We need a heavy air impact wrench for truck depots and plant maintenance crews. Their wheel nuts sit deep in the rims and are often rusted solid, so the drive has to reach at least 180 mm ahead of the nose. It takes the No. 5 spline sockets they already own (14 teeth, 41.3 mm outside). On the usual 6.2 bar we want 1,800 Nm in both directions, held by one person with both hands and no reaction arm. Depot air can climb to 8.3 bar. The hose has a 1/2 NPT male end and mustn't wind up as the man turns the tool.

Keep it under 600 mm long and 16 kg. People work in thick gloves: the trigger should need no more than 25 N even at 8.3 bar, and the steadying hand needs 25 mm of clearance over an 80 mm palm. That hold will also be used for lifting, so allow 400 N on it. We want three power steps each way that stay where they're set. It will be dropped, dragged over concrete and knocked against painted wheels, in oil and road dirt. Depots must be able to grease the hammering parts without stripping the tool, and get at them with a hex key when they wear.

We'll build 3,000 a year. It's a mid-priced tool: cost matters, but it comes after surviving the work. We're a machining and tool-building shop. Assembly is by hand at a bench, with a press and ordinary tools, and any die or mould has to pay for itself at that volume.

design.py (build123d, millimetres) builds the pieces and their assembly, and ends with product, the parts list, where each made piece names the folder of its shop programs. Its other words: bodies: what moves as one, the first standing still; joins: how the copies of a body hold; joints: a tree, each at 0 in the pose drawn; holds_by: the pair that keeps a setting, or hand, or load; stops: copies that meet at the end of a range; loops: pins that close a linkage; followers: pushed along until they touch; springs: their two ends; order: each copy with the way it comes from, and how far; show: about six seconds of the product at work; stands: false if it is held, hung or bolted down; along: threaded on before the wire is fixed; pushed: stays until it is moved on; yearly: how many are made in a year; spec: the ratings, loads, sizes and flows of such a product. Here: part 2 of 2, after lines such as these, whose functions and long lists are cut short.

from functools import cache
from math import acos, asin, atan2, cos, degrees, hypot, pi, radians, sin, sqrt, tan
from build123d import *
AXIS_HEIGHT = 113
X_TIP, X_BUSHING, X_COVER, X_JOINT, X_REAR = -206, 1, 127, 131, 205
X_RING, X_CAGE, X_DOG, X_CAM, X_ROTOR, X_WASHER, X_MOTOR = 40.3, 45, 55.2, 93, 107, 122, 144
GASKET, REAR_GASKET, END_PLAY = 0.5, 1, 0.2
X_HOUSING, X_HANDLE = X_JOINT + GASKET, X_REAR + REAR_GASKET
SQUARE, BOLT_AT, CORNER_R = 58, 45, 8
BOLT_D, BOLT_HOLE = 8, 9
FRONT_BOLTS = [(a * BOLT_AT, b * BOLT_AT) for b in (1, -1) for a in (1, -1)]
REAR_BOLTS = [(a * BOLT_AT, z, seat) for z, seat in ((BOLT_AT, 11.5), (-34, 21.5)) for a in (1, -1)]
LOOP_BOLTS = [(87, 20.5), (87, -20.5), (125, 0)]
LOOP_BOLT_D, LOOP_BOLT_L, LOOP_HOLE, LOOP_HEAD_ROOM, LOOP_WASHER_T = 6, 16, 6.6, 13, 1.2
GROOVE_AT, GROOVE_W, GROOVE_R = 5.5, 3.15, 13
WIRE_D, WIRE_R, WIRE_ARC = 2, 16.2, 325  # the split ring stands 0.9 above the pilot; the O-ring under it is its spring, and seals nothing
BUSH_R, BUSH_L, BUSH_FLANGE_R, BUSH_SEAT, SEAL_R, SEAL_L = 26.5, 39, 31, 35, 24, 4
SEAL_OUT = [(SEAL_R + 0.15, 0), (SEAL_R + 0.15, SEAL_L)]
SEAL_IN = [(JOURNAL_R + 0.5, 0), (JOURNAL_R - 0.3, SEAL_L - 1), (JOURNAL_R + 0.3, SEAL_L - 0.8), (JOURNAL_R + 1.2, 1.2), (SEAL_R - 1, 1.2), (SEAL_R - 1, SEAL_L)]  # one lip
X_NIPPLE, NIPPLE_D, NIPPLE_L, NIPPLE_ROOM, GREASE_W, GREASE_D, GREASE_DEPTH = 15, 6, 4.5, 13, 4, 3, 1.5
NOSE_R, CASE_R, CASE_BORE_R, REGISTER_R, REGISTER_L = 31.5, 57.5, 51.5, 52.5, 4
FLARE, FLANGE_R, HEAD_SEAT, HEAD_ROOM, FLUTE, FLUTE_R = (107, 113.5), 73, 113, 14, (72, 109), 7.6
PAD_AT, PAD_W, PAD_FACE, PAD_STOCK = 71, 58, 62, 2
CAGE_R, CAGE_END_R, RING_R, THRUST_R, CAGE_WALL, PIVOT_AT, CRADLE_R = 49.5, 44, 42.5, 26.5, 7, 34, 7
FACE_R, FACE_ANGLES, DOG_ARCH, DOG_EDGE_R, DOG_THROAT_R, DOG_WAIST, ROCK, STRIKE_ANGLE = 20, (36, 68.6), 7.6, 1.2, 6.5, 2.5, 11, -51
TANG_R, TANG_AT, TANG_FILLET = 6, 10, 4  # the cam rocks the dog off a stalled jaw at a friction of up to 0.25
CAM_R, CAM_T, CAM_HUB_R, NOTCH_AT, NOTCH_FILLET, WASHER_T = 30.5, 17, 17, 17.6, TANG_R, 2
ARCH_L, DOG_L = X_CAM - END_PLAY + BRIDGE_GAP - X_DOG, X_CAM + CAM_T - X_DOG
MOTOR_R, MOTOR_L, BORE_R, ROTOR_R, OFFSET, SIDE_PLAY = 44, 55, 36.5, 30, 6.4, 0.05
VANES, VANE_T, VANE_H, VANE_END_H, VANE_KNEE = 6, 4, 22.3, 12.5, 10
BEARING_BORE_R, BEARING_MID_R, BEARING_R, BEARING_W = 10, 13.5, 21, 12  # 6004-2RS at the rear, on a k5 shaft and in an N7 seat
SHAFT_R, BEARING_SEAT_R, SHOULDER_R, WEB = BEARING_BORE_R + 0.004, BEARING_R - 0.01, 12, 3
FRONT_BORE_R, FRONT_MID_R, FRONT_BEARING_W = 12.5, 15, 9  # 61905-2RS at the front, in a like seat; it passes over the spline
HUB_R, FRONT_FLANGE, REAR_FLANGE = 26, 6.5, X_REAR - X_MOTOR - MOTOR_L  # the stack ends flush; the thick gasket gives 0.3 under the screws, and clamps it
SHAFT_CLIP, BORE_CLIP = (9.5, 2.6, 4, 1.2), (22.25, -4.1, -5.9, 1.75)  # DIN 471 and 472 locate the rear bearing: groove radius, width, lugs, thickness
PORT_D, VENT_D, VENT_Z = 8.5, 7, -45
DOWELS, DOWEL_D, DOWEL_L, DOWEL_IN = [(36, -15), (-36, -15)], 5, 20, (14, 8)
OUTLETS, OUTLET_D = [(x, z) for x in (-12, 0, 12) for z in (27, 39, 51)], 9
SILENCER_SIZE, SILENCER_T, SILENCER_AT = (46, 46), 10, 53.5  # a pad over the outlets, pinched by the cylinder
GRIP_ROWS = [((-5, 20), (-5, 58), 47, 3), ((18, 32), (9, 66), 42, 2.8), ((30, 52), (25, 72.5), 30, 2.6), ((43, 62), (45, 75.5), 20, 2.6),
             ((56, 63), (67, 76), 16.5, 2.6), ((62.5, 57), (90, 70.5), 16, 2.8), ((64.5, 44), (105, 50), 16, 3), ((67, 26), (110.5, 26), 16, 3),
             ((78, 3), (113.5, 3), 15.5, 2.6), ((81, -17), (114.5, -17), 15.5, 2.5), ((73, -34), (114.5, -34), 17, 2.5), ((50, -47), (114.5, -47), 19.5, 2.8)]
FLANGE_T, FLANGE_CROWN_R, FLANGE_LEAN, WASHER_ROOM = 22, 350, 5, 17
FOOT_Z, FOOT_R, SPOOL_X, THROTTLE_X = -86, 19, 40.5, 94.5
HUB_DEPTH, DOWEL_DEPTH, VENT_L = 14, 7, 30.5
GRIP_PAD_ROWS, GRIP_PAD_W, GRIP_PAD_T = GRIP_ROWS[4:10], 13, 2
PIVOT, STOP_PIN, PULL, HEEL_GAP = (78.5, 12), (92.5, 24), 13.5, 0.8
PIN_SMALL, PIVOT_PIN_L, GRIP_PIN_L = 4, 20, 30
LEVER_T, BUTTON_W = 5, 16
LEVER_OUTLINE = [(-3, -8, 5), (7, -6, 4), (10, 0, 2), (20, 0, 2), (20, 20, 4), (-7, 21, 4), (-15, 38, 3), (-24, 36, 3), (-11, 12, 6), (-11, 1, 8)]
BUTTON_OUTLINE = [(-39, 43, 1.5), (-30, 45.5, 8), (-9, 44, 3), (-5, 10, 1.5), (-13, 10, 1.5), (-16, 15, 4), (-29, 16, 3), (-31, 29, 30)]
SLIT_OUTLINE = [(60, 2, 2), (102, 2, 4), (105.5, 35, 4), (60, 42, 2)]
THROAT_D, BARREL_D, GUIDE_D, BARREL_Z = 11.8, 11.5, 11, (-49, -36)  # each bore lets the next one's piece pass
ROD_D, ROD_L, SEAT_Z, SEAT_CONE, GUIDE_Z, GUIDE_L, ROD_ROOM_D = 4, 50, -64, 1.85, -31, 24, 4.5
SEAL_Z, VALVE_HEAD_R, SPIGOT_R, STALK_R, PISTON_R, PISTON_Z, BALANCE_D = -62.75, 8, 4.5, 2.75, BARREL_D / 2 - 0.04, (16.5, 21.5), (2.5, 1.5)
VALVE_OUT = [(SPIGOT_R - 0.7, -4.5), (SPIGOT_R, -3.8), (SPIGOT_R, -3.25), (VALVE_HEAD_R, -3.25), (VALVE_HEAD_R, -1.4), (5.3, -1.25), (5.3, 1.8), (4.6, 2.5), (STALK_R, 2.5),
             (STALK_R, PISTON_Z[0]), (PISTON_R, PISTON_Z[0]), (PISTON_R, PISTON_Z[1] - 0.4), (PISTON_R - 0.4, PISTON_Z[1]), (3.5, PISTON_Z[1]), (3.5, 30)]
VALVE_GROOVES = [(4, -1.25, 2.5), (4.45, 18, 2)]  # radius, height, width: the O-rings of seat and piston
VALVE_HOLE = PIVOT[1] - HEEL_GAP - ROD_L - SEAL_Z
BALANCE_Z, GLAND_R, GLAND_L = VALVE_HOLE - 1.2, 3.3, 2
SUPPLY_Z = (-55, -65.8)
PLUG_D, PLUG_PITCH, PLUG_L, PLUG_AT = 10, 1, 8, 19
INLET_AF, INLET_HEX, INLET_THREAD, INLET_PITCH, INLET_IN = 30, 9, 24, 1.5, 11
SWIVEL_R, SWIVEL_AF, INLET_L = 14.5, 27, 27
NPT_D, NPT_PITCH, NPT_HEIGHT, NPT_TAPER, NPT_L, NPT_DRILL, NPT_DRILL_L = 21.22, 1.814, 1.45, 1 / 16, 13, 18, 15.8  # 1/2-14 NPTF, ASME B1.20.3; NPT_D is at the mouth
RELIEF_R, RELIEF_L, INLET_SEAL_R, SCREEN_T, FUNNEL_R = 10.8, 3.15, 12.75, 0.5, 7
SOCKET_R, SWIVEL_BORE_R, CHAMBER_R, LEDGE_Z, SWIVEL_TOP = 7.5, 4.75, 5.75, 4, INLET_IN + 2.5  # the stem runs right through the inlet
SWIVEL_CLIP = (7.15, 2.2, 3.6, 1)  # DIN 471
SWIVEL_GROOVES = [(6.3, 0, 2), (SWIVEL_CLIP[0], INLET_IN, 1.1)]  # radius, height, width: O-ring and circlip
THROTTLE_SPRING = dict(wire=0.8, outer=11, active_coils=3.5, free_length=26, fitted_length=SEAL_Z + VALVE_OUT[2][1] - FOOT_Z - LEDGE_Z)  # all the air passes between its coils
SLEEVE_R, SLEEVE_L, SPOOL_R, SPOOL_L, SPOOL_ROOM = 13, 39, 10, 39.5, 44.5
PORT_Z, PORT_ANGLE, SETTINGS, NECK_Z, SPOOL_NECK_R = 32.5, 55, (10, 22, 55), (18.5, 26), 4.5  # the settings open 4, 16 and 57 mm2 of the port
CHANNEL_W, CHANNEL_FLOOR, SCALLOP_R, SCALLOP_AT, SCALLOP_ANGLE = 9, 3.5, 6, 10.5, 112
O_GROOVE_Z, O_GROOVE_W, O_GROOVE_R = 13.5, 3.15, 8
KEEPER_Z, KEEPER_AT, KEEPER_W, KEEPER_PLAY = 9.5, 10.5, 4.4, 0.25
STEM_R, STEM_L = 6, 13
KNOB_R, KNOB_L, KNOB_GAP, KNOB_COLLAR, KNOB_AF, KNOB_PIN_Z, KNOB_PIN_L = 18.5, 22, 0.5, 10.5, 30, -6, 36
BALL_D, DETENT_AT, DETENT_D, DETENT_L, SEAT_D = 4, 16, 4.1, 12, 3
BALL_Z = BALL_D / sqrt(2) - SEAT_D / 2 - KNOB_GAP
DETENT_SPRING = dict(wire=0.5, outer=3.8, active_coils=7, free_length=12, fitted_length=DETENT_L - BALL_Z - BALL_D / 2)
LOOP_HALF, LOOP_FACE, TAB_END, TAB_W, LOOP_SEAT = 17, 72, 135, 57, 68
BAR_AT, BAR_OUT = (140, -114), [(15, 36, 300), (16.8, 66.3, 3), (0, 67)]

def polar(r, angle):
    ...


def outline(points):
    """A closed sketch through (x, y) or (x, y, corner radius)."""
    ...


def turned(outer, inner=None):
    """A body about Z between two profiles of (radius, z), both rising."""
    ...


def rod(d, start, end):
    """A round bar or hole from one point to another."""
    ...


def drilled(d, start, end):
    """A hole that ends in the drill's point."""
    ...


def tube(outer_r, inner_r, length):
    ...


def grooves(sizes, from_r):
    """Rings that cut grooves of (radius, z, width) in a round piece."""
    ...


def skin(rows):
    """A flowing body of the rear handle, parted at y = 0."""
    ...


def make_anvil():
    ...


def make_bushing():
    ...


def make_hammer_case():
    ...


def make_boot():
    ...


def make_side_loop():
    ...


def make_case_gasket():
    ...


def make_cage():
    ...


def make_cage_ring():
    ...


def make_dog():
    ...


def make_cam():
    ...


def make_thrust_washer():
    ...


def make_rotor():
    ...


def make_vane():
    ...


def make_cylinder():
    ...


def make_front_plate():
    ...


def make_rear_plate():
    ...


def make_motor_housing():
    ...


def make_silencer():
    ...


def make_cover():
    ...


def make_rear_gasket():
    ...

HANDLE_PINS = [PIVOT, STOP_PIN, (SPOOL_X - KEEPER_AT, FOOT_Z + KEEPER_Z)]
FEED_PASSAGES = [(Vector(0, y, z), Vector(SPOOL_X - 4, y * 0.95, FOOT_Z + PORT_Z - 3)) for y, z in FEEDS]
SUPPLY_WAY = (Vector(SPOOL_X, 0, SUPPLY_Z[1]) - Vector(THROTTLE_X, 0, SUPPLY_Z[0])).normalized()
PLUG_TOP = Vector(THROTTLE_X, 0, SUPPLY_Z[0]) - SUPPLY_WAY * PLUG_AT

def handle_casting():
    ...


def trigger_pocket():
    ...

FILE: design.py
THROTTLE_BORE = [(INLET_SEAL_R + 0.5, FOOT_Z), (INLET_SEAL_R, FOOT_Z + 0.5), (INLET_SEAL_R, FOOT_Z + RELIEF_L), (INLET_THREAD / 2, FOOT_Z + RELIEF_L), (INLET_THREAD / 2, FOOT_Z + INLET_IN + 2.5),
                 ((INLET_THREAD - INLET_PITCH) / 2, FOOT_Z + INLET_IN + 2.5), ((INLET_THREAD - INLET_PITCH) / 2, SEAT_Z),
                 (THROAT_D / 2 + SEAT_CONE, SEAT_Z), (THROAT_D / 2, SEAT_Z + SEAT_CONE), (THROAT_D / 2, BARREL_Z[0]), (BARREL_D / 2, BARREL_Z[0] + 0.1), (BARREL_D / 2, BARREL_Z[1]), (GUIDE_D / 2, BARREL_Z[1]),
                 (GUIDE_D / 2, GUIDE_Z + GUIDE_L - 1), (GUIDE_D / 2 - 0.1, GUIDE_Z + GUIDE_L - 1), (GUIDE_D / 2 - 0.1, GUIDE_Z + GUIDE_L), (ROD_ROOM_D / 2, GUIDE_Z + GUIDE_L), (ROD_ROOM_D / 2, SLIT_OUTLINE[0][1] + 2)]


def make_handle():
    with BuildPart() as p:
        add(handle_casting())
        split(bisect_by=Plane.YZ, keep=Keep.TOP)
        split(bisect_by=Plane.XY.offset(FOOT_Z), keep=Keep.TOP)
        add(trigger_pocket(), mode=Mode.SUBTRACT)
        for y, z, seat in REAR_BOLTS:
            add([rod(BOLT_HOLE, (0, y, z), (seat, y, z)), rod(WASHER_ROOM, (seat, y, z), (THROTTLE_X, y, z))], mode=Mode.SUBTRACT)
        add([rod(PIN_SMALL, (x, -SQUARE, z), (x, SQUARE, z)) for x, z in HANDLE_PINS], mode=Mode.SUBTRACT)
        add(rod(2 * HUB_R, (0, 0, 0), (HUB_DEPTH, 0, 0)), mode=Mode.SUBTRACT)  # seat of the rear plate
        add([rod(DOWEL_D + 0.2, (0, *at), (DOWEL_DEPTH, *at)) for at in DOWELS], mode=Mode.SUBTRACT)
        add(Pos(THROTTLE_X, 0) * turned(THROTTLE_BORE), mode=Mode.SUBTRACT)
        for d, x, depth in ((2 * SLEEVE_R, SPOOL_X, SPOOL_ROOM), (DETENT_D, SPOOL_X + DETENT_AT, DETENT_L)):
            add(rod(d, (x, 0, FOOT_Z), (x, 0, FOOT_Z + depth)), mode=Mode.SUBTRACT)
        add(rod(PORT_D, PLUG_TOP, (SPOOL_X, 0, SUPPLY_Z[1])), mode=Mode.SUBTRACT)  # air passages
        add([rod(d, PLUG_TOP - SUPPLY_WAY * 8, PLUG_TOP + SUPPLY_WAY * depth) for d, depth in ((PLUG_D, PLUG_L + 2), (PLUG_D - PLUG_PITCH, PLUG_AT))], mode=Mode.SUBTRACT)
        add([drilled(PORT_D, a - (b - a) * 0.1, b) for a, b in FEED_PASSAGES], mode=Mode.SUBTRACT)
        add(rod(VENT_D, (0, 0, VENT_Z), (VENT_L, 0, VENT_Z)), mode=Mode.SUBTRACT)
    return p.part


def make_grip_pad():
    rows = []
    for a, b, _, _ in GRIP_PAD_ROWS:
        out = (Vector(b) - a).normalized()
        rows.append((tuple(Vector(b) - out * 3.5), tuple(Vector(b) + out * GRIP_PAD_T), GRIP_PAD_W / 2, 2.5))
    with BuildPart() as p:
        add(skin(rows))
        add(skin(GRIP_ROWS), mode=Mode.SUBTRACT)
    return p.part


STOP_R = hypot(STOP_PIN[0] - PIVOT[0], STOP_PIN[1] - PIVOT[1])
STOP_ANGLE = degrees(atan2(STOP_PIN[1] - PIVOT[1], STOP_PIN[0] - PIVOT[0]))


@cache
def lever_section():
    """About the pivot; the heel presses the rod, and the stop pin lies in the curved slot."""
    with BuildSketch() as s:
        add(outline(LEVER_OUTLINE))
        SlotArc(Edge.make_circle(STOP_R, start_angle=STOP_ANGLE + 0.5, end_angle=STOP_ANGLE + PULL - 0.5), PIN_SMALL + 0.4, mode=Mode.SUBTRACT)
        Circle(PIN_SMALL / 2 + 0.15, mode=Mode.SUBTRACT)
    return s.sketch


def make_trigger_lever():
    with BuildPart() as p:
        extrude(lever_section(), LEVER_T / 2, both=True)
    return p.part


def make_trigger_button():
    with BuildPart() as p:
        extrude(outline(BUTTON_OUTLINE), BUTTON_W / 2, both=True)
        fillet(p.edges().group_by(Axis.Z)[0] + p.edges().group_by(Axis.Z)[-1], 1.2)
        with BuildSketch(Plane.XY.offset(BUTTON_W / 2 - 1), Plane.XY.offset(-BUTTON_W / 2)):
            for k in range(7):
                with Locations((-19.5 + 2.6 * k - 0.22 * k * k, 40 - 4.2 * k)):
                    SlotOverall(12 - k, 1.8, rotation=30)
        extrude(amount=1, mode=Mode.SUBTRACT)
        add(make_trigger_lever(), mode=Mode.SUBTRACT)
    return p.part


GUIDE_OUT = [(GUIDE_D / 2 + 0.02, 0), (GUIDE_D / 2 + 0.02, GUIDE_L - 2), (GUIDE_D / 2 - 0.3, GUIDE_L)]
GUIDE_IN = [(ROD_D / 2 + 0.05, 0), (ROD_D / 2 + 0.05, GUIDE_L - GLAND_L), (GLAND_R, GUIDE_L - GLAND_L), (GLAND_R, GUIDE_L)]


def make_rod_guide():
    return turned(GUIDE_OUT, GUIDE_IN)

def make_throttle_valve():
    with BuildPart() as p:
        add(turned(VALVE_OUT))
        add(grooves(VALVE_GROOVES, VALVE_HEAD_R + 1), mode=Mode.SUBTRACT)
        add(rod(ROD_D + 0.05, (0, 0, VALVE_HOLE), (0, 0, VALVE_OUT[-1][1])), mode=Mode.SUBTRACT)
        add([rod(BALANCE_D[0], (0, 0, VALVE_OUT[0][1]), (0, 0, VALVE_HOLE)), rod(BALANCE_D[1], (0, 0, BALANCE_Z), (PISTON_R, 0, BALANCE_Z))], mode=Mode.SUBTRACT)
    return p.part


def spring(size):
    return tube(size["outer"] / 2, size["outer"] / 2 - size["wire"], size["fitted_length"])


def make_throttle_spring():
    return spring(THROTTLE_SPRING)


def make_detent_spring():
    return spring(DETENT_SPRING)


INLET_OUT = [(INLET_AF / 2 - 0.5, -INLET_HEX), (INLET_AF / 2 + 2.5, 1.5 - INLET_HEX), (INLET_AF / 2 + 2.5, 0), (RELIEF_R, 0), (RELIEF_R, RELIEF_L),
             (INLET_THREAD / 2, RELIEF_L), (INLET_THREAD / 2, INLET_IN - 1.2), (INLET_THREAD / 2 - 1.2, INLET_IN)]
INLET_BORE = [(SOCKET_R + 0.5, -INLET_HEX), (SOCKET_R, 1 - INLET_HEX), (SOCKET_R, INLET_IN)]
SWIVEL_OUT = [(SWIVEL_R - 1.5, -INLET_L), (SWIVEL_R, 1.5 - INLET_L), (SWIVEL_R, -INLET_HEX - END_PLAY), (SOCKET_R - 0.03, -INLET_HEX - END_PLAY, 0.5),
              (SOCKET_R - 0.03, SWIVEL_TOP - 0.3), (SOCKET_R - 0.3, SWIVEL_TOP)]
NPT_FLOOR, NPT_END_R = NPT_DRILL_L - INLET_L, (NPT_D - NPT_TAPER * NPT_L) / 2  # the thread is cut tapered, and drawn plain at its small end
SWIVEL_BORE = [(NPT_END_R + 0.6, -INLET_L), (NPT_END_R, 0.6 - INLET_L), (NPT_END_R, NPT_L - INLET_L), (NPT_DRILL / 2, NPT_L - INLET_L), (NPT_DRILL / 2, NPT_FLOOR), (FUNNEL_R, NPT_FLOOR),
               (SWIVEL_BORE_R, NPT_FLOOR + (FUNNEL_R - SWIVEL_BORE_R) * tan(radians(31))), (SWIVEL_BORE_R, LEDGE_Z), (CHAMBER_R, LEDGE_Z), (CHAMBER_R, SWIVEL_TOP)]


def make_inlet():
    with BuildPart() as p:
        add(turned(INLET_OUT, INLET_BORE))
        with BuildSketch():
            RegularPolygon(INLET_AF / 2, 6, major_radius=False)
        extrude(amount=INLET_L, both=True, mode=Mode.INTERSECT)
    return p.part


def make_swivel():
    with BuildPart() as p:
        add(turned(SWIVEL_OUT, SWIVEL_BORE))
        add(grooves(SWIVEL_GROOVES, SWIVEL_R), mode=Mode.SUBTRACT)
        Box(2 * SWIVEL_R + 1, SWIVEL_AF, 2 * INLET_L, mode=Mode.INTERSECT)  # spanner flats
    return p.part


SLEEVE_OUT = [(SLEEVE_R - 0.02, 0), (SLEEVE_R - 0.02, DETENT_L), (SLEEVE_R + 0.03, DETENT_L + 0.5), (SLEEVE_R + 0.03, SLEEVE_L - 0.7), (SLEEVE_R - 0.2, SLEEVE_L)]  # slack beside the detent's thin wall
SLEEVE_IN = [(SPOOL_R + 1, 0), (SPOOL_R + 1, O_GROOVE_Z - 1.7), (SPOOL_R, O_GROOVE_Z - 0.2), (SPOOL_R, SLEEVE_L)]
SLEEVE_PORTS = [(PORT_ANGLE, PORT_Z), (-PORT_ANGLE, PORT_Z), (180, sum(NECK_Z) / 2 + 0.5)]


def make_reverse_sleeve():
    with BuildPart() as p:
        add(turned(SLEEVE_OUT, SLEEVE_IN))
        add([rod(PORT_D, (0, 0, z), (*polar(2 * SLEEVE_R, angle), z)) for angle, z in SLEEVE_PORTS], mode=Mode.SUBTRACT)
        with Locations((KEEPER_AT - PIN_SMALL / 2 - KEEPER_PLAY, 0, KEEPER_Z)):
            Box(SLEEVE_R, 3 * SLEEVE_R, KEEPER_W, align=(Align.MIN, Align.CENTER, Align.CENTER), mode=Mode.SUBTRACT)
    return p.part


SPOOL_OUT = [(STEM_R - 0.6, -STEM_L), (STEM_R - 0.02, 0.6 - STEM_L), (STEM_R - 0.02, 0), (SPOOL_R - 0.04, 0), (SPOOL_R - 0.04, SPOOL_L - 0.5), (SPOOL_R - 0.5, SPOOL_L)]
SPOOL_GROOVES = [(O_GROOVE_R, O_GROOVE_Z, O_GROOVE_W), (SPOOL_NECK_R, NECK_Z[0], NECK_Z[1] - NECK_Z[0])]
SCALLOPS = [polar(SCALLOP_AT, a * SCALLOP_ANGLE) for a in (1, -1)]


def keeper_track():
    """Floor of the groove in which the cross pin lies: round through the knob's range, then flats that stop it."""
    r, angle = KEEPER_AT - PIN_SMALL / 2 - KEEPER_PLAY, PORT_ANGLE - 2.5
    ends = [Vector(polar(r, a * angle)) for a in (-1, 1)]
    with BuildLine() as track:
        Line(ends[0] + polar(7, -angle - 90), ends[0])
        ThreePointArc(ends[0], (r, 0), ends[1])
        Line(ends[1], ends[1] + polar(7, angle + 90))
    return track.wire()


def channel_section():
    """The channel from the spool's neck up to the ports."""
    with BuildSketch(Plane.YZ.offset(CHANNEL_FLOOR)) as s:
        SlotCenterPoint((0, (NECK_Z[1] + PORT_Z - 2) / 2), (0, PORT_Z), CHANNEL_W)
    return s.sketch


def make_reverse_spool():
    with BuildPart() as p:
        add(turned(SPOOL_OUT))
        add(grooves(SPOOL_GROOVES, SLEEVE_R), mode=Mode.SUBTRACT)
        extrude(channel_section(), SPOOL_R, mode=Mode.SUBTRACT)
        add([rod(2 * SCALLOP_R, (*at, PORT_Z - 4), (*at, SPOOL_L)) for at in SCALLOPS], mode=Mode.SUBTRACT)  # they vent the idle port
        with BuildSketch(Plane.XY.offset(KEEPER_Z)):
            with BuildLine():
                track = add(keeper_track())
                a, b = sorted(keeper_track().vertices().group_by(Axis.X)[0], key=lambda v: v.Y)
                Polyline(a, (a.X, -SLEEVE_R), (SLEEVE_R, -SLEEVE_R), (SLEEVE_R, SLEEVE_R), (b.X, SLEEVE_R), b)
            make_face()
        extrude(amount=KEEPER_W / 2, both=True, mode=Mode.SUBTRACT)
        add(rod(PIN_SMALL, (-SPOOL_R, 0, KNOB_PIN_Z), (SPOOL_R, 0, KNOB_PIN_Z)), mode=Mode.SUBTRACT)
    return p.part


KNOB_OUT = [(KNOB_R, -KNOB_L, 3), (KNOB_R, -KNOB_COLLAR - 0.9), (KNOB_R - 0.6, -KNOB_COLLAR - 0.9), (KNOB_R - 0.6, -KNOB_COLLAR), (KNOB_R, -KNOB_COLLAR), (KNOB_R, -KNOB_GAP)]
KNOB_SEATS = [polar(DETENT_AT, 180 + a * angle) for angle in SETTINGS for a in (1, -1)]


def make_knob():
    with BuildPart() as p:
        add(turned(KNOB_OUT))
        add(rod(2 * STEM_R, (0, 0, 0), (0, 0, -STEM_L - 1)), mode=Mode.SUBTRACT)
        add(rod(PIN_SMALL, (-KNOB_R, 0, KNOB_PIN_Z), (KNOB_R, 0, KNOB_PIN_Z)), mode=Mode.SUBTRACT)
        with Locations([(0, a * (KNOB_AF + KNOB_R) / 2, -KNOB_COLLAR) for a in (1, -1)]):
            Box(2 * KNOB_R, KNOB_R, KNOB_L, align=(Align.CENTER, Align.CENTER, Align.MAX), mode=Mode.SUBTRACT)
        with Locations([(*at, -KNOB_GAP) for at in KNOB_SEATS]):
            Cone(0, SEAT_D / 2, SEAT_D / 2, align=(Align.CENTER, Align.CENTER, Align.MAX), mode=Mode.SUBTRACT)
    return p.part


# Bought parts
def socket_screw(d, length, key, head_d=0, head_l=0):
    head = [(head_d / 2, 0), (head_d / 2, head_l - d / 10), (head_d / 2 - d / 10, head_l)] if head_d else []
    with BuildPart() as p:
        add(turned([(d / 2 - 0.6, -length), (d / 2, 0.6 - length), (d / 2, 0), *head]))
        with BuildSketch(Plane.XY.offset(head_l)):
            RegularPolygon(key / 2, 6, major_radius=False)
        extrude(amount=-0.75 * key, mode=Mode.SUBTRACT)
    return p.part


def grease_nipple():  # its ball and spring are left out
    with BuildPart() as p:
        with BuildSketch(Plane.XY.offset(1)):
            RegularPolygon(3.5, 6, major_radius=False)
        extrude(amount=3)
        add(rod(NIPPLE_D, (0, 0, -NIPPLE_L), (0, 0, 1)))
        add(turned([(1, -NIPPLE_L), (1, 2.5), (2.7, 4)]), mode=Mode.SUBTRACT)
    return p.part


def circlip(r, width, lug, thickness):
    """As fitted in a groove of radius r; width and lugs stand outward on a shaft, and inward (negative) in a bore."""
    with BuildPart() as p:
        with BuildSketch():
            Circle(max(r, r + width))
            Circle(min(r, r + width), mode=Mode.SUBTRACT)
            with Locations([(r + 0.45 * lug, side * 0.75 * lug) for side in (1, -1)]):
                Circle(0.45 * abs(lug))
                Circle(0.22 * abs(lug), mode=Mode.SUBTRACT)
            with Locations((r, 0)):
                Rectangle(3 * abs(lug), 0.7 * abs(lug), mode=Mode.SUBTRACT)
        extrude(amount=thickness)
    return p.part


def dowel(d, length):
    return turned([(d / 2 - 0.4, 0), (d / 2, 0.4), (d / 2, length - 0.4), (d / 2 - 0.4, length)])


def snap_ring(r, wire):
    with BuildPart() as p:
        with BuildSketch(Plane.XZ), Locations((r, 0)):
            Circle(wire / 2)
        revolve(axis=Axis.Z, revolution_arc=WIRE_ARC)
    return p.part


def o_ring(bore, cord):
    return Solid.make_torus((bore + cord) / 2, cord / 2)


def spring_pin(d, length):  # as fitted, and without its slit
    return Pos(0, 0, -length / 2) * tube(d / 2, 0.3 * d, length)


def screen():  # woven mesh, drawn as a grid
    with BuildPart() as p:
        with BuildSketch():
            Circle(NPT_DRILL / 2 + 0.045)
            with Locations([at for at in GridLocations(1.6, 1.6, 10, 10).local_locations if at.position.length < FUNNEL_R]):
                Rectangle(1.35, 1.35, mode=Mode.SUBTRACT)
        extrude(amount=SCREEN_T)
    return p.part


def on_axis(x, turn=0):
    return Pos(0, 0, AXIS_HEIGHT) * Plane.YZ.offset(x).location * Rot(0, 0, turn)


def in_handle(x=0, z=0):
    return Pos(X_HANDLE + x, 0, AXIS_HEIGHT + z)


def vane_reach(angle):
    """How far a vane's tip stands from the rotor's axis."""
    return OFFSET * sin(radians(angle)) + sqrt((BORE_R - VANE_T / 2) ** 2 - (OFFSET * cos(radians(angle))) ** 2) + VANE_T / 2 - 0.01


def cam_angle(cage, rock):
    """Where the cam stands when the dog is rocked so far."""
    return cage - degrees(atan2(TANG_AT * sin(radians(rock)), PIVOT_AT - TANG_AT * cos(radians(rock))))


CAM_ANGLE = cam_angle(STRIKE_ANGLE, ROCK)
VANE_ANGLES = [CAM_ANGLE + k * 360 / VANES for k in range(VANES)]
DOG_PLACE = on_axis(X_DOG, STRIKE_ANGLE) * Pos(0, PIVOT_AT) * Rot(0, 0, ROCK)
SPOOL_PLACE = in_handle(SPOOL_X, FOOT_Z) * Rot(0, 0, 180 - PORT_ANGLE)
TRIGGER_PLACE = in_handle(*PIVOT) * Rot(90, 0, 0)
X_BEARINGS = (X_MOTOR - WEB - FRONT_BEARING_W, X_MOTOR + MOTOR_L + WEB)
X_GROOVE = X_TIP + GROOVE_AT

if __name__ == "__main__":
    vane, washer, motor_dowel, grip_pin = make_vane(), tube(8, 4.2, 1.6), dowel(DOWEL_D, DOWEL_L), spring_pin(PIN_SMALL, GRIP_PIN_L)
    screw = {length: socket_screw(BOLT_D, length, 6, 13, 8) for length in (30, 40)}
    loop_screw, loop_washer = socket_screw(LOOP_BOLT_D, LOOP_BOLT_L, 4, 10, 4), tube(6, 3.05, LOOP_WASHER_T)
    assembly = Compound(children=[
        on_axis(X_HOUSING) * make_motor_housing(),  # Motor housing-1
        on_axis(X_HOUSING + OUTLETS[4][1]) * Pos(0, -SILENCER_AT) * Rot(-90, 0, 0) * make_silencer(),  # Silencer-1
        on_axis(X_COVER) * make_cover(),  # Cover-1
        on_axis(0) * make_hammer_case(),  # Hammer case-1
        on_axis(X_JOINT) * make_case_gasket(),  # Case gasket-1
        *[on_axis(HEAD_SEAT) * Pos(x, y) * Rot(180, 0, 0) * screw[30] for x, y in FRONT_BOLTS],  # Screw M8x30
        on_axis(0) * make_boot(),  # Boot-1
        on_axis(X_BUSHING) * make_bushing(),  # Bushing-1
        on_axis(X_BUSHING + 1) * turned(SEAL_OUT, SEAL_IN),  # Nose seal-1
        Pos(0, 0, AXIS_HEIGHT) * make_side_loop(),  # Side loop-1
        *[Pos(x, -LOOP_SEAT, AXIS_HEIGHT + z) * Rot(90, 0, 0) * loop_washer for x, z in LOOP_BOLTS],  # Spring washer
        *[Pos(x, -LOOP_SEAT - LOOP_WASHER_T, AXIS_HEIGHT + z) * Rot(90, 0, 0) * loop_screw for x, z in LOOP_BOLTS],  # Screw M6x16
        on_axis(X_NIPPLE) * Pos(NOSE_R, 0) * Rot(0, 90, 0) * grease_nipple(),  # Grease nipple-1
        on_axis(X_TIP) * make_anvil(),  # Anvil-1
        on_axis(X_GROOVE + 1.25) * o_ring(2 * GROOVE_R, 2.5),  # Socket O-ring-1
        on_axis(X_GROOVE + WIRE_D / 2) * snap_ring(WIRE_R, WIRE_D),  # Socket ring-1
        on_axis(X_CAGE, STRIKE_ANGLE) * make_cage(),  # Cage-1
        on_axis(X_RING, STRIKE_ANGLE) * make_cage_ring(),  # Cage ring-1
        DOG_PLACE * make_dog(),  # Dog-1
        on_axis(X_CAM, CAM_ANGLE) * make_cam(),  # Cam-1
        on_axis(X_WASHER) * make_thrust_washer(),  # Thrust washer-1
        on_axis(X_ROTOR, CAM_ANGLE) * make_rotor(),  # Rotor-1
        *[on_axis(X_MOTOR + MOTOR_L / 2, a) * Pos(vane_reach(a), 0) * Rot(90, 0, 0) * vane for a in VANE_ANGLES],  # Vane
        on_axis(X_MOTOR) * make_cylinder(),  # Cylinder-1
        on_axis(X_MOTOR) * Rot(0, 180, 0) * make_front_plate(),  # Front plate-1
        on_axis(X_MOTOR + MOTOR_L) * make_rear_plate(),  # Rear plate-1
        on_axis(X_BEARINGS[0]) * tube(FRONT_MID_R, FRONT_BORE_R, FRONT_BEARING_W),  # Front bearing inner-1
        on_axis(X_BEARINGS[0]) * tube(BEARING_R, FRONT_MID_R + 0.1, FRONT_BEARING_W),  # Front bearing outer-1
        on_axis(X_BEARINGS[1]) * tube(BEARING_MID_R, BEARING_BORE_R, BEARING_W),  # Bearing inner-1
        on_axis(X_BEARINGS[1]) * tube(BEARING_R, BEARING_MID_R + 0.1, BEARING_W),  # Bearing outer-1
        on_axis(X_BEARINGS[1] + BEARING_W) * circlip(*SHAFT_CLIP),  # Shaft circlip-1
        on_axis(X_BEARINGS[1] + BEARING_W, 180) * circlip(*BORE_CLIP),  # Bore circlip-1
        *[on_axis(x) * Pos(*at) * motor_dowel for x in (X_MOTOR + DOWEL_IN[0] - DOWEL_L, X_MOTOR + MOTOR_L - DOWEL_IN[1]) for at in DOWELS],  # Dowel
        on_axis(X_REAR) * make_rear_gasket(),  # Rear gasket-1
        in_handle() * make_handle(),  # Handle-1
        in_handle() * make_grip_pad(),  # Grip pad-1
        *[on_axis(X_HANDLE + seat) * Pos(y, z) * washer for y, z, seat in REAR_BOLTS],  # Washer
        *[on_axis(X_HANDLE + seat + 1.6) * Pos(y, z) * screw[30] for y, z, seat in REAR_BOLTS[:2]],  # Screw M8x30
        *[on_axis(X_HANDLE + seat + 1.6) * Pos(y, z) * screw[40] for y, z, seat in REAR_BOLTS[2:]],  # Screw M8x40
        TRIGGER_PLACE * make_trigger_lever(),  # Trigger lever-1
        TRIGGER_PLACE * make_trigger_button(),  # Trigger button-1
        TRIGGER_PLACE * spring_pin(PIN_SMALL, PIVOT_PIN_L),  # Pivot pin-1
        *[in_handle(*at) * Rot(90, 0, 0) * grip_pin for at in HANDLE_PINS[1:]],  # Stop pin
        in_handle(THROTTLE_X, GUIDE_Z) * make_rod_guide(),  # Rod guide-1
        in_handle(THROTTLE_X, SEAL_Z + VALVE_HOLE) * dowel(ROD_D, ROD_L),  # Throttle rod-1
        in_handle(THROTTLE_X, SEAL_Z) * make_throttle_valve(),  # Throttle valve-1
        in_handle(THROTTLE_X, SEAL_Z) * o_ring(8, 2.5),  # Valve O-ring-1
        in_handle(THROTTLE_X, SEAL_Z + VALVE_GROOVES[1][1] + VALVE_GROOVES[1][2] / 2) * o_ring(2 * VALVE_GROOVES[1][0], 1.5),  # Piston O-ring-1
        in_handle(THROTTLE_X, GUIDE_Z + GUIDE_L - GLAND_L / 2) * o_ring(ROD_D, 1.5),  # Rod O-ring-1
        in_handle(THROTTLE_X, FOOT_Z + LEDGE_Z) * make_throttle_spring(),  # Throttle spring-1
        in_handle(THROTTLE_X, FOOT_Z + NPT_FLOOR - SCREEN_T) * screen(),  # Screen-1
        in_handle(THROTTLE_X, FOOT_Z) * Rot(0, 0, 30) * make_inlet(),  # Inlet-1
        in_handle(THROTTLE_X, FOOT_Z) * Rot(0, 0, -30) * make_swivel(),  # Swivel-1
        in_handle(THROTTLE_X, FOOT_Z + INLET_IN + 0.1) * circlip(*SWIVEL_CLIP),  # Swivel clip-1
        in_handle(THROTTLE_X, FOOT_Z + SWIVEL_GROOVES[0][1] + SWIVEL_GROOVES[0][2] / 2) * o_ring(2 * SWIVEL_GROOVES[0][0], 1.5),  # Swivel O-ring-1
        in_handle(THROTTLE_X, FOOT_Z + RELIEF_L / 2) * o_ring(21.5, 2.5),  # Inlet O-ring-1

        in_handle() * Plane(PLUG_TOP, z_dir=-SUPPLY_WAY).location * socket_screw(PLUG_D, PLUG_L, 5),  # Passage plug-1
        in_handle(SPOOL_X, FOOT_Z) * Rot(0, 0, 180) * make_reverse_sleeve(),  # Reverse sleeve-1
        SPOOL_PLACE * make_reverse_spool(),  # Reverse spool-1
        SPOOL_PLACE * Pos(0, 0, O_GROOVE_Z + O_GROOVE_W / 2) * o_ring(16, 2.5),  # Spool O-ring-1
        SPOOL_PLACE * make_knob(),  # Knob-1
        SPOOL_PLACE * Pos(0, 0, KNOB_PIN_Z) * Rot(0, 90, 0) * spring_pin(PIN_SMALL, KNOB_PIN_L),  # Knob pin-1
        in_handle(SPOOL_X + DETENT_AT, FOOT_Z + BALL_Z) * Solid.make_sphere(BALL_D / 2),  # Detent ball-1
        in_handle(SPOOL_X + DETENT_AT, FOOT_Z + BALL_Z + BALL_D / 2) * make_detent_spring(),  # Detent spring-1
    ])

SILVER, RUBBER, CASED, TOUGH = "#b9c3c9 paint", "#33404a rubber", "case-hardening steel 16MnCr5", "alloy steel 42CrMo4"
CLIP = {"material": "spring steel", "finish": "blackened steel", "flexible": True}
SPOOL_AT, PIVOT_POINT = [X_HANDLE + SPOOL_X, 0, AXIS_HEIGHT + FOOT_Z], [X_HANDLE + PIVOT[0], 0, AXIS_HEIGHT + PIVOT[1]]
ON_AXIS = {"at": [X_CAM, 0, AXIS_HEIGHT], "axis": [1, 0, 0]}
THROTTLE_AT = [X_HANDLE + THROTTLE_X, 0]
DETENT_POINT = [X_HANDLE + SPOOL_X + DETENT_AT, 0]


def made(name, material, finish, **more):
    return {name: {"folder": name.lower().replace(" ", "_"), "material": material, "finish": finish, **more}}


def bought(name, what, **more):
    return {name: {"bought": what, **more}}


def copies(name, first, last):
    return [f"{name}-{k}" for k in range(first, last + 1)]


def put(names, way=None, travel=None):
    return {"put": [names] if isinstance(names, str) else names, **({"from": list(way), "travel": travel} if way else {})}


def blow(start):
    """The cam rocks the dog out, the dog rides once round the anvil, strikes, and moves it on."""
    cages = [STRIKE_ANGLE] + [cage for cage, _ in DOG_RIDE]
    return [{"move": {"motor": start + cam_angle(cage, rock) - CAM_ANGLE, "dog": rock - ROCK}, "seconds": max(abs(cage - last) / 350, 0.08), "steady": True}
            for last, (cage, rock) in zip(cages, DOG_RIDE)]


# Through one blow: the cage's angle from the jaw, and how far the dog is rocked
BLOW = 25
DOG_RIDE = [(STRIKE_ANGLE - 0.5, -ROCK), (-10, -9), (10, 9), (20, 10.5), (50, 10.5), (70, -9.5), (105, -9.5), (136, 9.5), (170, 9.5), (215, -9.5), (230, -9.5),
            (280, ROCK), (360 + STRIKE_ANGLE + BLOW, ROCK)]
FRONT, BACK, ABOVE, BELOW, LEFT, RIGHT = (-1, 0, 0), (1, 0, 0), (0, 0, 1), (0, 0, -1), (0, -1, 0), (0, 1, 0)
product = {
    "name": "Inline pneumatic impact wrench, long No. 5 spline anvil",
    "yearly": 3000,
    "stands": False,
    "pieces": {
        **made("Motor housing", "aluminium A380", SILVER),
        **made("Silencer", "foam", "dark grey"),  # reticulated and oil-proof; its open cells are not drawn
        **made("Cover", "rubber NBR", RUBBER),
        **made("Hammer case", "cast steel", SILVER, threads=[
            *[{"male": False, "d": LOOP_BOLT_D, "pitch": 1, "from": [-PAD_FACE, y, z], "to": [-CASE_BORE_R + 4, y, z]} for z, y in LOOP_BOLTS],
            {"male": False, "d": NIPPLE_D, "pitch": 1, "from": [NOSE_R, 0, X_NIPPLE], "to": [BUSH_R, 0, X_NIPPLE]}]),
        **made("Case gasket", "card", "grey"),  # both gaskets are oil-proof gasket paper, and are drawn unsqueezed
        **made("Boot", "rubber NBR", RUBBER),
        **made("Bushing", "phosphor bronze", "bronze"),
        **made("Side loop", "aluminium A356", SILVER),
        **made("Anvil", "alloy steel 36NiCrMo16", "steel"),  # its fillets are shot-peened
        **made("Cage", CASED, "steel"),
        **made("Cage ring", CASED, "steel"),
        **made("Dog", CASED, "steel"),
        **made("Cam", CASED, "steel"),
        **made("Thrust washer", "spring steel", "steel"),
        **made("Rotor", TOUGH, "steel"),
        **made("Vane", "phenolic laminate", "#8a4a2a plastic"),
        **made("Cylinder", "cast iron", "cast iron"),
        **made("Front plate", "aluminium 6061-T6", "aluminium"),
        **made("Rear plate", "aluminium 6061-T6", "aluminium"),
        **made("Rear gasket", "card", "grey"),
        **made("Handle", "aluminium A356", SILVER, threads=[
            {"male": False, "d": INLET_THREAD, "pitch": INLET_PITCH, "from": [THROTTLE_X, 0, FOOT_Z + RELIEF_L], "to": [THROTTLE_X, 0, FOOT_Z + INLET_IN + 2.5]},
            {"male": False, "d": PLUG_D, "pitch": PLUG_PITCH, "from": PLUG_TOP, "to": PLUG_TOP + SUPPLY_WAY * (PLUG_L + 2)}]),
        **made("Grip pad", "rubber NBR", RUBBER),
        **made("Trigger lever", "steel C45", "zinc steel"),
        **made("Trigger button", "rubber NBR", "#232c34 rubber"),
        **made("Rod guide", "brass C360", "brass"),
        **made("Throttle valve", "brass C360", "brass"),
        **made("Throttle spring", "stainless steel 304", "steel"),
        **made("Detent spring", "spring steel", "steel"),
        **made("Inlet", "free-cutting steel 11SMnPb30", "blackened steel", threads=[{"male": True, "d": INLET_THREAD, "pitch": INLET_PITCH, "from": [0, 0, RELIEF_L], "to": [0, 0, INLET_IN]}]),
        **made("Swivel", "free-cutting steel 11SMnPb30", "blackened steel"),
        **made("Reverse sleeve", "brass C360", "brass"),
        **made("Reverse spool", "stainless steel 303", "steel"),
        **made("Knob", "free-cutting steel 11SMnPb30", "zinc steel"),
        **bought("Screw M6x16", "low head socket cap screw DIN 7984 M6x16", material="bolt steel 23MnB4", finish="blackened steel",
                 threads=[{"male": True, "d": LOOP_BOLT_D, "pitch": 1, "from": [0, 0, 0], "to": [0, 0, -LOOP_BOLT_L]}]),
        **bought("Spring washer", "conical spring washer NF E25-511 Z6, 6.1 x 12 x 1.2", material="spring steel", finish="blackened steel"),  # drawn pressed flat
        **bought("Grease nipple", "flush grease nipple DIN 3405 AM6", material="steel", finish="zinc steel",
                 threads=[{"male": True, "d": NIPPLE_D, "pitch": 1, "from": [0, 0, 1], "to": [0, 0, -NIPPLE_L]}]),
        **bought("Screw M8x30", "ISO4762 M8x30", finish="blackened steel"),
        **bought("Screw M8x40", "ISO4762 M8x40", finish="blackened steel"),
        **bought("Washer", "ISO7089 M8"),
        **bought("Passage plug", "pipe plug DIN 906 M10x1", material="steel", finish="zinc steel",  # it seals by sealant and a taper that is not drawn
                 threads=[{"male": True, "d": PLUG_D, "pitch": PLUG_PITCH, "from": [0, 0, 0], "to": [0, 0, -PLUG_L]}]),
        **bought("Dowel", "ISO2338 5x20"),
        **bought("Throttle rod", "ISO2338 4x50"),  # in class h8 and stainless
        **bought("Pivot pin", "spring pin ISO 8752, 4 x 20", material="spring steel", finish="blackened steel"),
        **bought("Stop pin", "spring pin ISO 8752, 4 x 30", material="spring steel", finish="blackened steel"),
        **bought("Knob pin", "spring pin ISO 8752, 4 x 36", material="spring steel", finish="blackened steel"),
        **bought("Front bearing inner", "ball bearing 61905-2RS, 25 x 42 x 9", material="bearing steel 100Cr6", finish="steel"),
        **bought("Front bearing outer", "ball bearing 61905-2RS, 25 x 42 x 9", material="bearing steel 100Cr6", finish="steel"),
        **bought("Bearing inner", "BEARING 6004"),  # sealed, 2RS
        **bought("Bearing outer", "BEARING 6004"),
        **bought("Shaft circlip", "circlip DIN 471, 20 x 1.2", **CLIP),
        **bought("Bore circlip", "circlip DIN 472, 42 x 1.75", **CLIP),
        **bought("Detent ball", "BALL 4"),
        **bought("Nose seal", "rotary lip seal VC 42x48x4", material="rubber NBR", finish="black rubber"),
        **bought("Screen", "mesh strainer disc 18 mm", material="stainless steel 304", finish="steel"),
        **bought("Socket ring", "socket retaining clip, round wire 2 x 30", **CLIP),
        **bought("Swivel clip", "circlip DIN 471, 15 x 1", **CLIP),
        **bought("Swivel O-ring", "ORING 12.5x1.5"),
        **bought("Socket O-ring", "ORING 26x2.5"),
        **bought("Valve O-ring", "ORING 8x2.5"),
        **bought("Piston O-ring", "ORING 8.5x1.5"),
        **bought("Rod O-ring", "ORING 4x1.5"),
        **bought("Inlet O-ring", "ORING 21.5x2.5"),
        **bought("Spool O-ring", "ORING 16x2.5"),
    },
    "bodies": {
        "frame": ["Motor housing-1"],
        "rotor": ["Rotor-1", "Cam-1", "Front bearing inner-1", "Bearing inner-1", "Shaft circlip-1"],  # the cam is free to slide on the spline
        **{f"vane {k}": [f"Vane-{k}"] for k in range(1, VANES + 1)},
        "cage": ["Cage-1", "Cage ring-1"],  # the dog's front trunnion takes the ring round
        "dog": ["Dog-1"],
        "anvil": ["Anvil-1", "Socket ring-1", "Socket O-ring-1"],
        "trigger": ["Trigger lever-1", "Trigger button-1"],
        "valve": ["Throttle valve-1", "Throttle rod-1", "Valve O-ring-1", "Piston O-ring-1"],
        "spool": ["Reverse spool-1", "Spool O-ring-1", "Knob-1", "Knob pin-1"],
        "ball": ["Detent ball-1"],
        "swivel": ["Swivel-1", "Swivel O-ring-1", "Swivel clip-1", "Screen-1"],
    },
    "joins": [
        *[[piece, "Motor housing-1", "glue"] for piece in (*copies("Screw M8x30", 1, 6), *copies("Screw M8x40", 1, 2))],  # threadlocker
        *[[piece, "Hammer case-1", "glue"] for piece in copies("Screw M6x16", 1, 3)], ["Inlet-1", "Handle-1", "glue"], ["Passage plug-1", "Handle-1", "glue"],  # threadlocker and sealant
        ["Bushing-1", "Hammer case-1", "press"], ["Nose seal-1", "Bushing-1", "press"], ["Boot-1", "Hammer case-1", "snap"],
        ["Socket ring-1", "Anvil-1", "snap"], ["Shaft circlip-1", "Rotor-1", "snap"], ["Bore circlip-1", "Rear plate-1", "snap"], ["Silencer-1", "Motor housing-1", "glue"],
        ["Front bearing outer-1", "Front plate-1", "press"], ["Bearing outer-1", "Rear plate-1", "press"],
        *[[ring, "Rotor-1", "press"] for ring in ("Front bearing inner-1", "Bearing inner-1")],
        *[[pin, "Cylinder-1", "press"] for pin in copies("Dowel", 1, 4)],
        *[[piece, "Handle-1", "press"] for piece in ("Reverse sleeve-1", "Rod guide-1", "Pivot pin-1", *copies("Stop pin", 1, 2))],
        ["Swivel clip-1", "Swivel-1", "snap"], ["Screen-1", "Swivel-1", "press"], ["Grip pad-1", "Handle-1", "glue"], ["Trigger button-1", "Trigger lever-1", "overmould"], ["Throttle rod-1", "Throttle valve-1", "glue"],
        ["Knob pin-1", "Knob-1", "press"], ["Knob pin-1", "Reverse spool-1", "press"],
    ],
    "joints": [  # the ranges of vanes, throttle and detent run a little past where cylinder, trigger and knob leave them
        {"name": "motor", "type": "hinge", "on": "frame", "moves": "rotor", **ON_AXIS},
        *[{"name": f"vane {k + 1}", "type": "slide", "on": "rotor", "moves": f"vane {k + 1}", "at": [X_MOTOR + MOTOR_L / 2, polar(ROTOR_R, a)[0], AXIS_HEIGHT + polar(ROTOR_R, a)[1]],
           "axis": [0, *polar(1, a)], "range": [vane_reach(-90) - vane_reach(a) - 0.1, vane_reach(90) - vane_reach(a) + 0.1], "holds_by": "load"} for k, a in enumerate(VANE_ANGLES)],
        {"name": "cage", "type": "hinge", "on": "rotor", "moves": "cage", **ON_AXIS},  # the dog's tang lets it turn only 9 degrees on the cam
        {"name": "dog", "type": "hinge", "on": "cage", "moves": "dog", "at": DOG_PLACE.position, "axis": [1, 0, 0], "range": [-2 * ROCK, 0], "holds_by": "load"},
        {"name": "anvil", "type": "hinge", "on": "frame", "moves": "anvil", **ON_AXIS},
        {"name": "trigger", "type": "hinge", "on": "frame", "moves": "trigger", "at": PIVOT_POINT, "axis": [0, 1, 0], "range": [0, PULL]},
        {"name": "throttle", "type": "slide", "on": "frame", "moves": "valve", "at": [*THROTTLE_AT, AXIS_HEIGHT + GUIDE_Z], "axis": [0, 0, 1], "range": [-3.6, 0]},
        {"name": "knob", "type": "hinge", "on": "frame", "moves": "spool", "at": SPOOL_AT, "axis": [0, 0, 1], "range": [0, 2 * PORT_ANGLE], "holds_by": ["Detent ball-1", "Knob-1"]},
        {"name": "detent", "type": "slide", "on": "frame", "moves": "ball", "at": [*DETENT_POINT, AXIS_HEIGHT + FOOT_Z + BALL_Z], "axis": [0, 0, 1], "range": [-0.1, 0.8]},
        {"name": "swivel", "type": "hinge", "on": "frame", "moves": "swivel", "at": [*THROTTLE_AT, AXIS_HEIGHT + FOOT_Z], "axis": [0, 0, 1]},
    ],
    "loops": [{"between": ["rotor", "dog"], "type": "slot", "at": (DOG_PLACE * Pos(0, -TANG_AT, DOG_L - CAM_T / 2)).position, "axis": [1, 0, 0], "along": [0, *polar(1, CAM_ANGLE + 90)]}],
    "followers": [
        *[{"joint": f"vane {k}", "between": [f"Vane-{k}", "Cylinder-1"], "toward": 1} for k in range(1, VANES + 1)],  # air and spin press them out, no spring
        {"joint": "anvil", "between": ["Anvil-1", "Dog-1"], "pushed": True},
        {"joint": "throttle", "between": ["Throttle rod-1", "Trigger lever-1"], "toward": 1},
        {"joint": "detent", "between": ["Detent ball-1", "Knob-1"], "toward": -1},
    ],
    "stops": [
        *[{"joint": "trigger", "at": at, "between": ["Trigger lever-1", "Stop pin-1"]} for at in (0, PULL)],
        *[{"joint": "knob", "at": at, "between": ["Reverse spool-1", "Stop pin-2"]} for at in (0, 2 * PORT_ANGLE)],
        *[{"joint": "dog", "at": at, "between": ["Dog-1", "Cage-1"]} for at in (0, -2 * ROCK)],
    ],
    "springs": [
        {"copy": "Throttle spring-1", "from": ["swivel", [*THROTTLE_AT, AXIS_HEIGHT + FOOT_Z + LEDGE_Z]], "to": ["valve", [*THROTTLE_AT, AXIS_HEIGHT + SEAL_Z + VALVE_OUT[2][1]]]},
        {"copy": "Detent spring-1", "from": ["frame", [*DETENT_POINT, AXIS_HEIGHT + FOOT_Z + DETENT_L]], "to": ["ball", [*DETENT_POINT, AXIS_HEIGHT + FOOT_Z + BALL_Z + BALL_D / 2]]},
    ],
    "order": [
        {"group": "trigger", "steps": [put("Trigger lever-1"), put("Trigger button-1", (-0.4, 0, 0.9), 30)]},  # the button is moulded in place
        {"group": "valve", "steps": [put("Throttle valve-1"), put("Valve O-ring-1", ABOVE, 35), put("Piston O-ring-1", ABOVE, 15), put("Throttle rod-1", ABOVE, 15)]},
        {"group": "guide", "steps": [put("Rod guide-1"), put("Rod O-ring-1", ABOVE, 5)]},
        {"group": "spool", "steps": [put("Reverse spool-1"), put("Spool O-ring-1", BELOW, 35)]},
        {"group": "swivel", "steps": [put("Swivel-1"), put("Swivel O-ring-1", ABOVE, 16), put("Screen-1", BELOW, 20)]},
        {"group": "inlet", "steps": [put("Inlet-1"), put("@swivel", BELOW, 26), put("Swivel clip-1", ABOVE, 5), put("Inlet O-ring-1", ABOVE, 20), put("Throttle spring-1", ABOVE, 15)]},
        {"group": "handle", "steps": [
            put("Handle-1"), put("Reverse sleeve-1", BELOW, 45), put("@guide", BELOW, 85), put("Passage plug-1", -SUPPLY_WAY, 15),
            put("@spool", BELOW, 45), put("Stop pin-2", LEFT, 40), put("Detent spring-1", BELOW, 15), put("Detent ball-1", BELOW, 10),
            put("Knob-1", BELOW, 20), put("Knob pin-1", (*polar(1, -PORT_ANGLE), 0), 40),
            {"put": ["@trigger"], "path": [[-11, 0, 0], [-10, 0, -8], [-12, 0, 0], [0, -70, 0]]}, put(["Pivot pin-1", "Stop pin-1"], LEFT, 35),
            put("@valve", BELOW, 105), put("@inlet", BELOW, 25), put("Grip pad-1", (0.8, 0, 0.6), 20)]},
        {"group": "front plate", "steps": [put("Front plate-1"), put(["Front bearing outer-1", "Front bearing inner-1"], FRONT, 20)]},
        {"group": "rear plate", "steps": [put("Rear plate-1"), put(["Bearing outer-1", "Bearing inner-1"], BACK, 20), put("Bore circlip-1", BACK, 8)]},
        {"group": "cylinder", "steps": [put("Cylinder-1"), put(copies("Dowel", 1, 2), FRONT, 15), put(copies("Dowel", 3, 4), BACK, 15)]},
        {"group": "motor", "steps": [put("@front plate"), put("Rotor-1", BACK, 45), *[put(f"Vane-{k + 1}", (0, *polar(1, a)), 25) for k, a in enumerate(VANE_ANGLES)],
                                     put("@cylinder", BACK, 85), put("@rear plate", BACK, 22), put("Shaft circlip-1", BACK, 8)]},
        {"group": "anvil", "steps": [put("Anvil-1"), put("Socket O-ring-1", FRONT, 12)]},
        {"group": "clutch", "steps": [put("Cage-1"), put("Cam-1", FRONT, 85), put("Dog-1", FRONT, 75), put("@anvil", FRONT, 65), put("Cage ring-1", FRONT, 270), put("Thrust washer-1", BACK, 5)]},
        {"group": "case", "steps": [put("Hammer case-1"), put("Bushing-1", BACK, 135), put("Nose seal-1", FRONT, 10)]},
        put("Motor housing-1"), {"put": ["Silencer-1"], "path": [[0, 0, 3], [65, 0, 0]]}, put("@motor", BACK, 105), put("Cover-1", FRONT, 105), put("Rear gasket-1", BACK, 15), put("@handle", BACK, 20),
        put(copies("Washer", 1, 4), BACK, 100), put([*copies("Screw M8x30", 5, 6), *copies("Screw M8x40", 1, 2)], BACK, 100),
        put("@clutch", FRONT, 25), put("Case gasket-1", FRONT, 340), put("@case", FRONT, 340),
        *[{"put": [f"Screw M8x30-{k + 1}"], "path": [[-30.5, 0, 0], [0, y, z]]} for k, (y, z) in enumerate(FRONT_BOLTS)],
        put("Boot-1", FRONT, 275), put("Grease nipple-1", RIGHT, 12), put("Socket ring-1", FRONT, 12), put("Side loop-1", LEFT, 20),
        *[{"put": copies(name, 1, 3), "path": [[0, -20, 0], [-70, 0, 0]]} for name in ("Spring washer", "Screw M6x16")],
    ],
    "show": [
        {"move": {"knob": 2 * PORT_ANGLE}, "seconds": 0.6}, {"move": {"knob": 0}, "seconds": 0.6}, {"move": {"trigger": PULL}, "seconds": 0.4},
        *blow(0), *blow(360 + BLOW), {"move": {"motor": 2 * (360 + BLOW) + 670}, "seconds": 1.8, "steady": True}, {"move": {"trigger": 0}, "seconds": 0.3},
    ],
    "spec": {
        "size": [511, None, None], "grams": 12600, "mates": [["Swivel-1", "1/2 NPT"]],
        "work": [{"drive": "trigger", "by": "finger", "out": "throttle", "travel": 3}],
        "loads": [{"joint": "anvil", "newton_metres": 2400}, {"in": "Handle-1", "bar": 8.3}, {"in": "Cylinder-1", "bar": 8.3},
                  {"on": "Side loop-1", "newtons": 400, "way": [0, 0, 1], "at": [*BAR_AT, AXIS_HEIGHT]}],
        "flows": [{"of": "air", "bar": 8.3, "in": [*THROTTLE_AT, AXIS_HEIGHT + FOOT_Z - INLET_L + 3], "out": [X_HOUSING + OUTLETS[4][1], 0, AXIS_HEIGHT - SQUARE + 2],
                   "open": {"trigger": PULL}, "shut": {"trigger": 0}, "bore": 8}],
    },
}
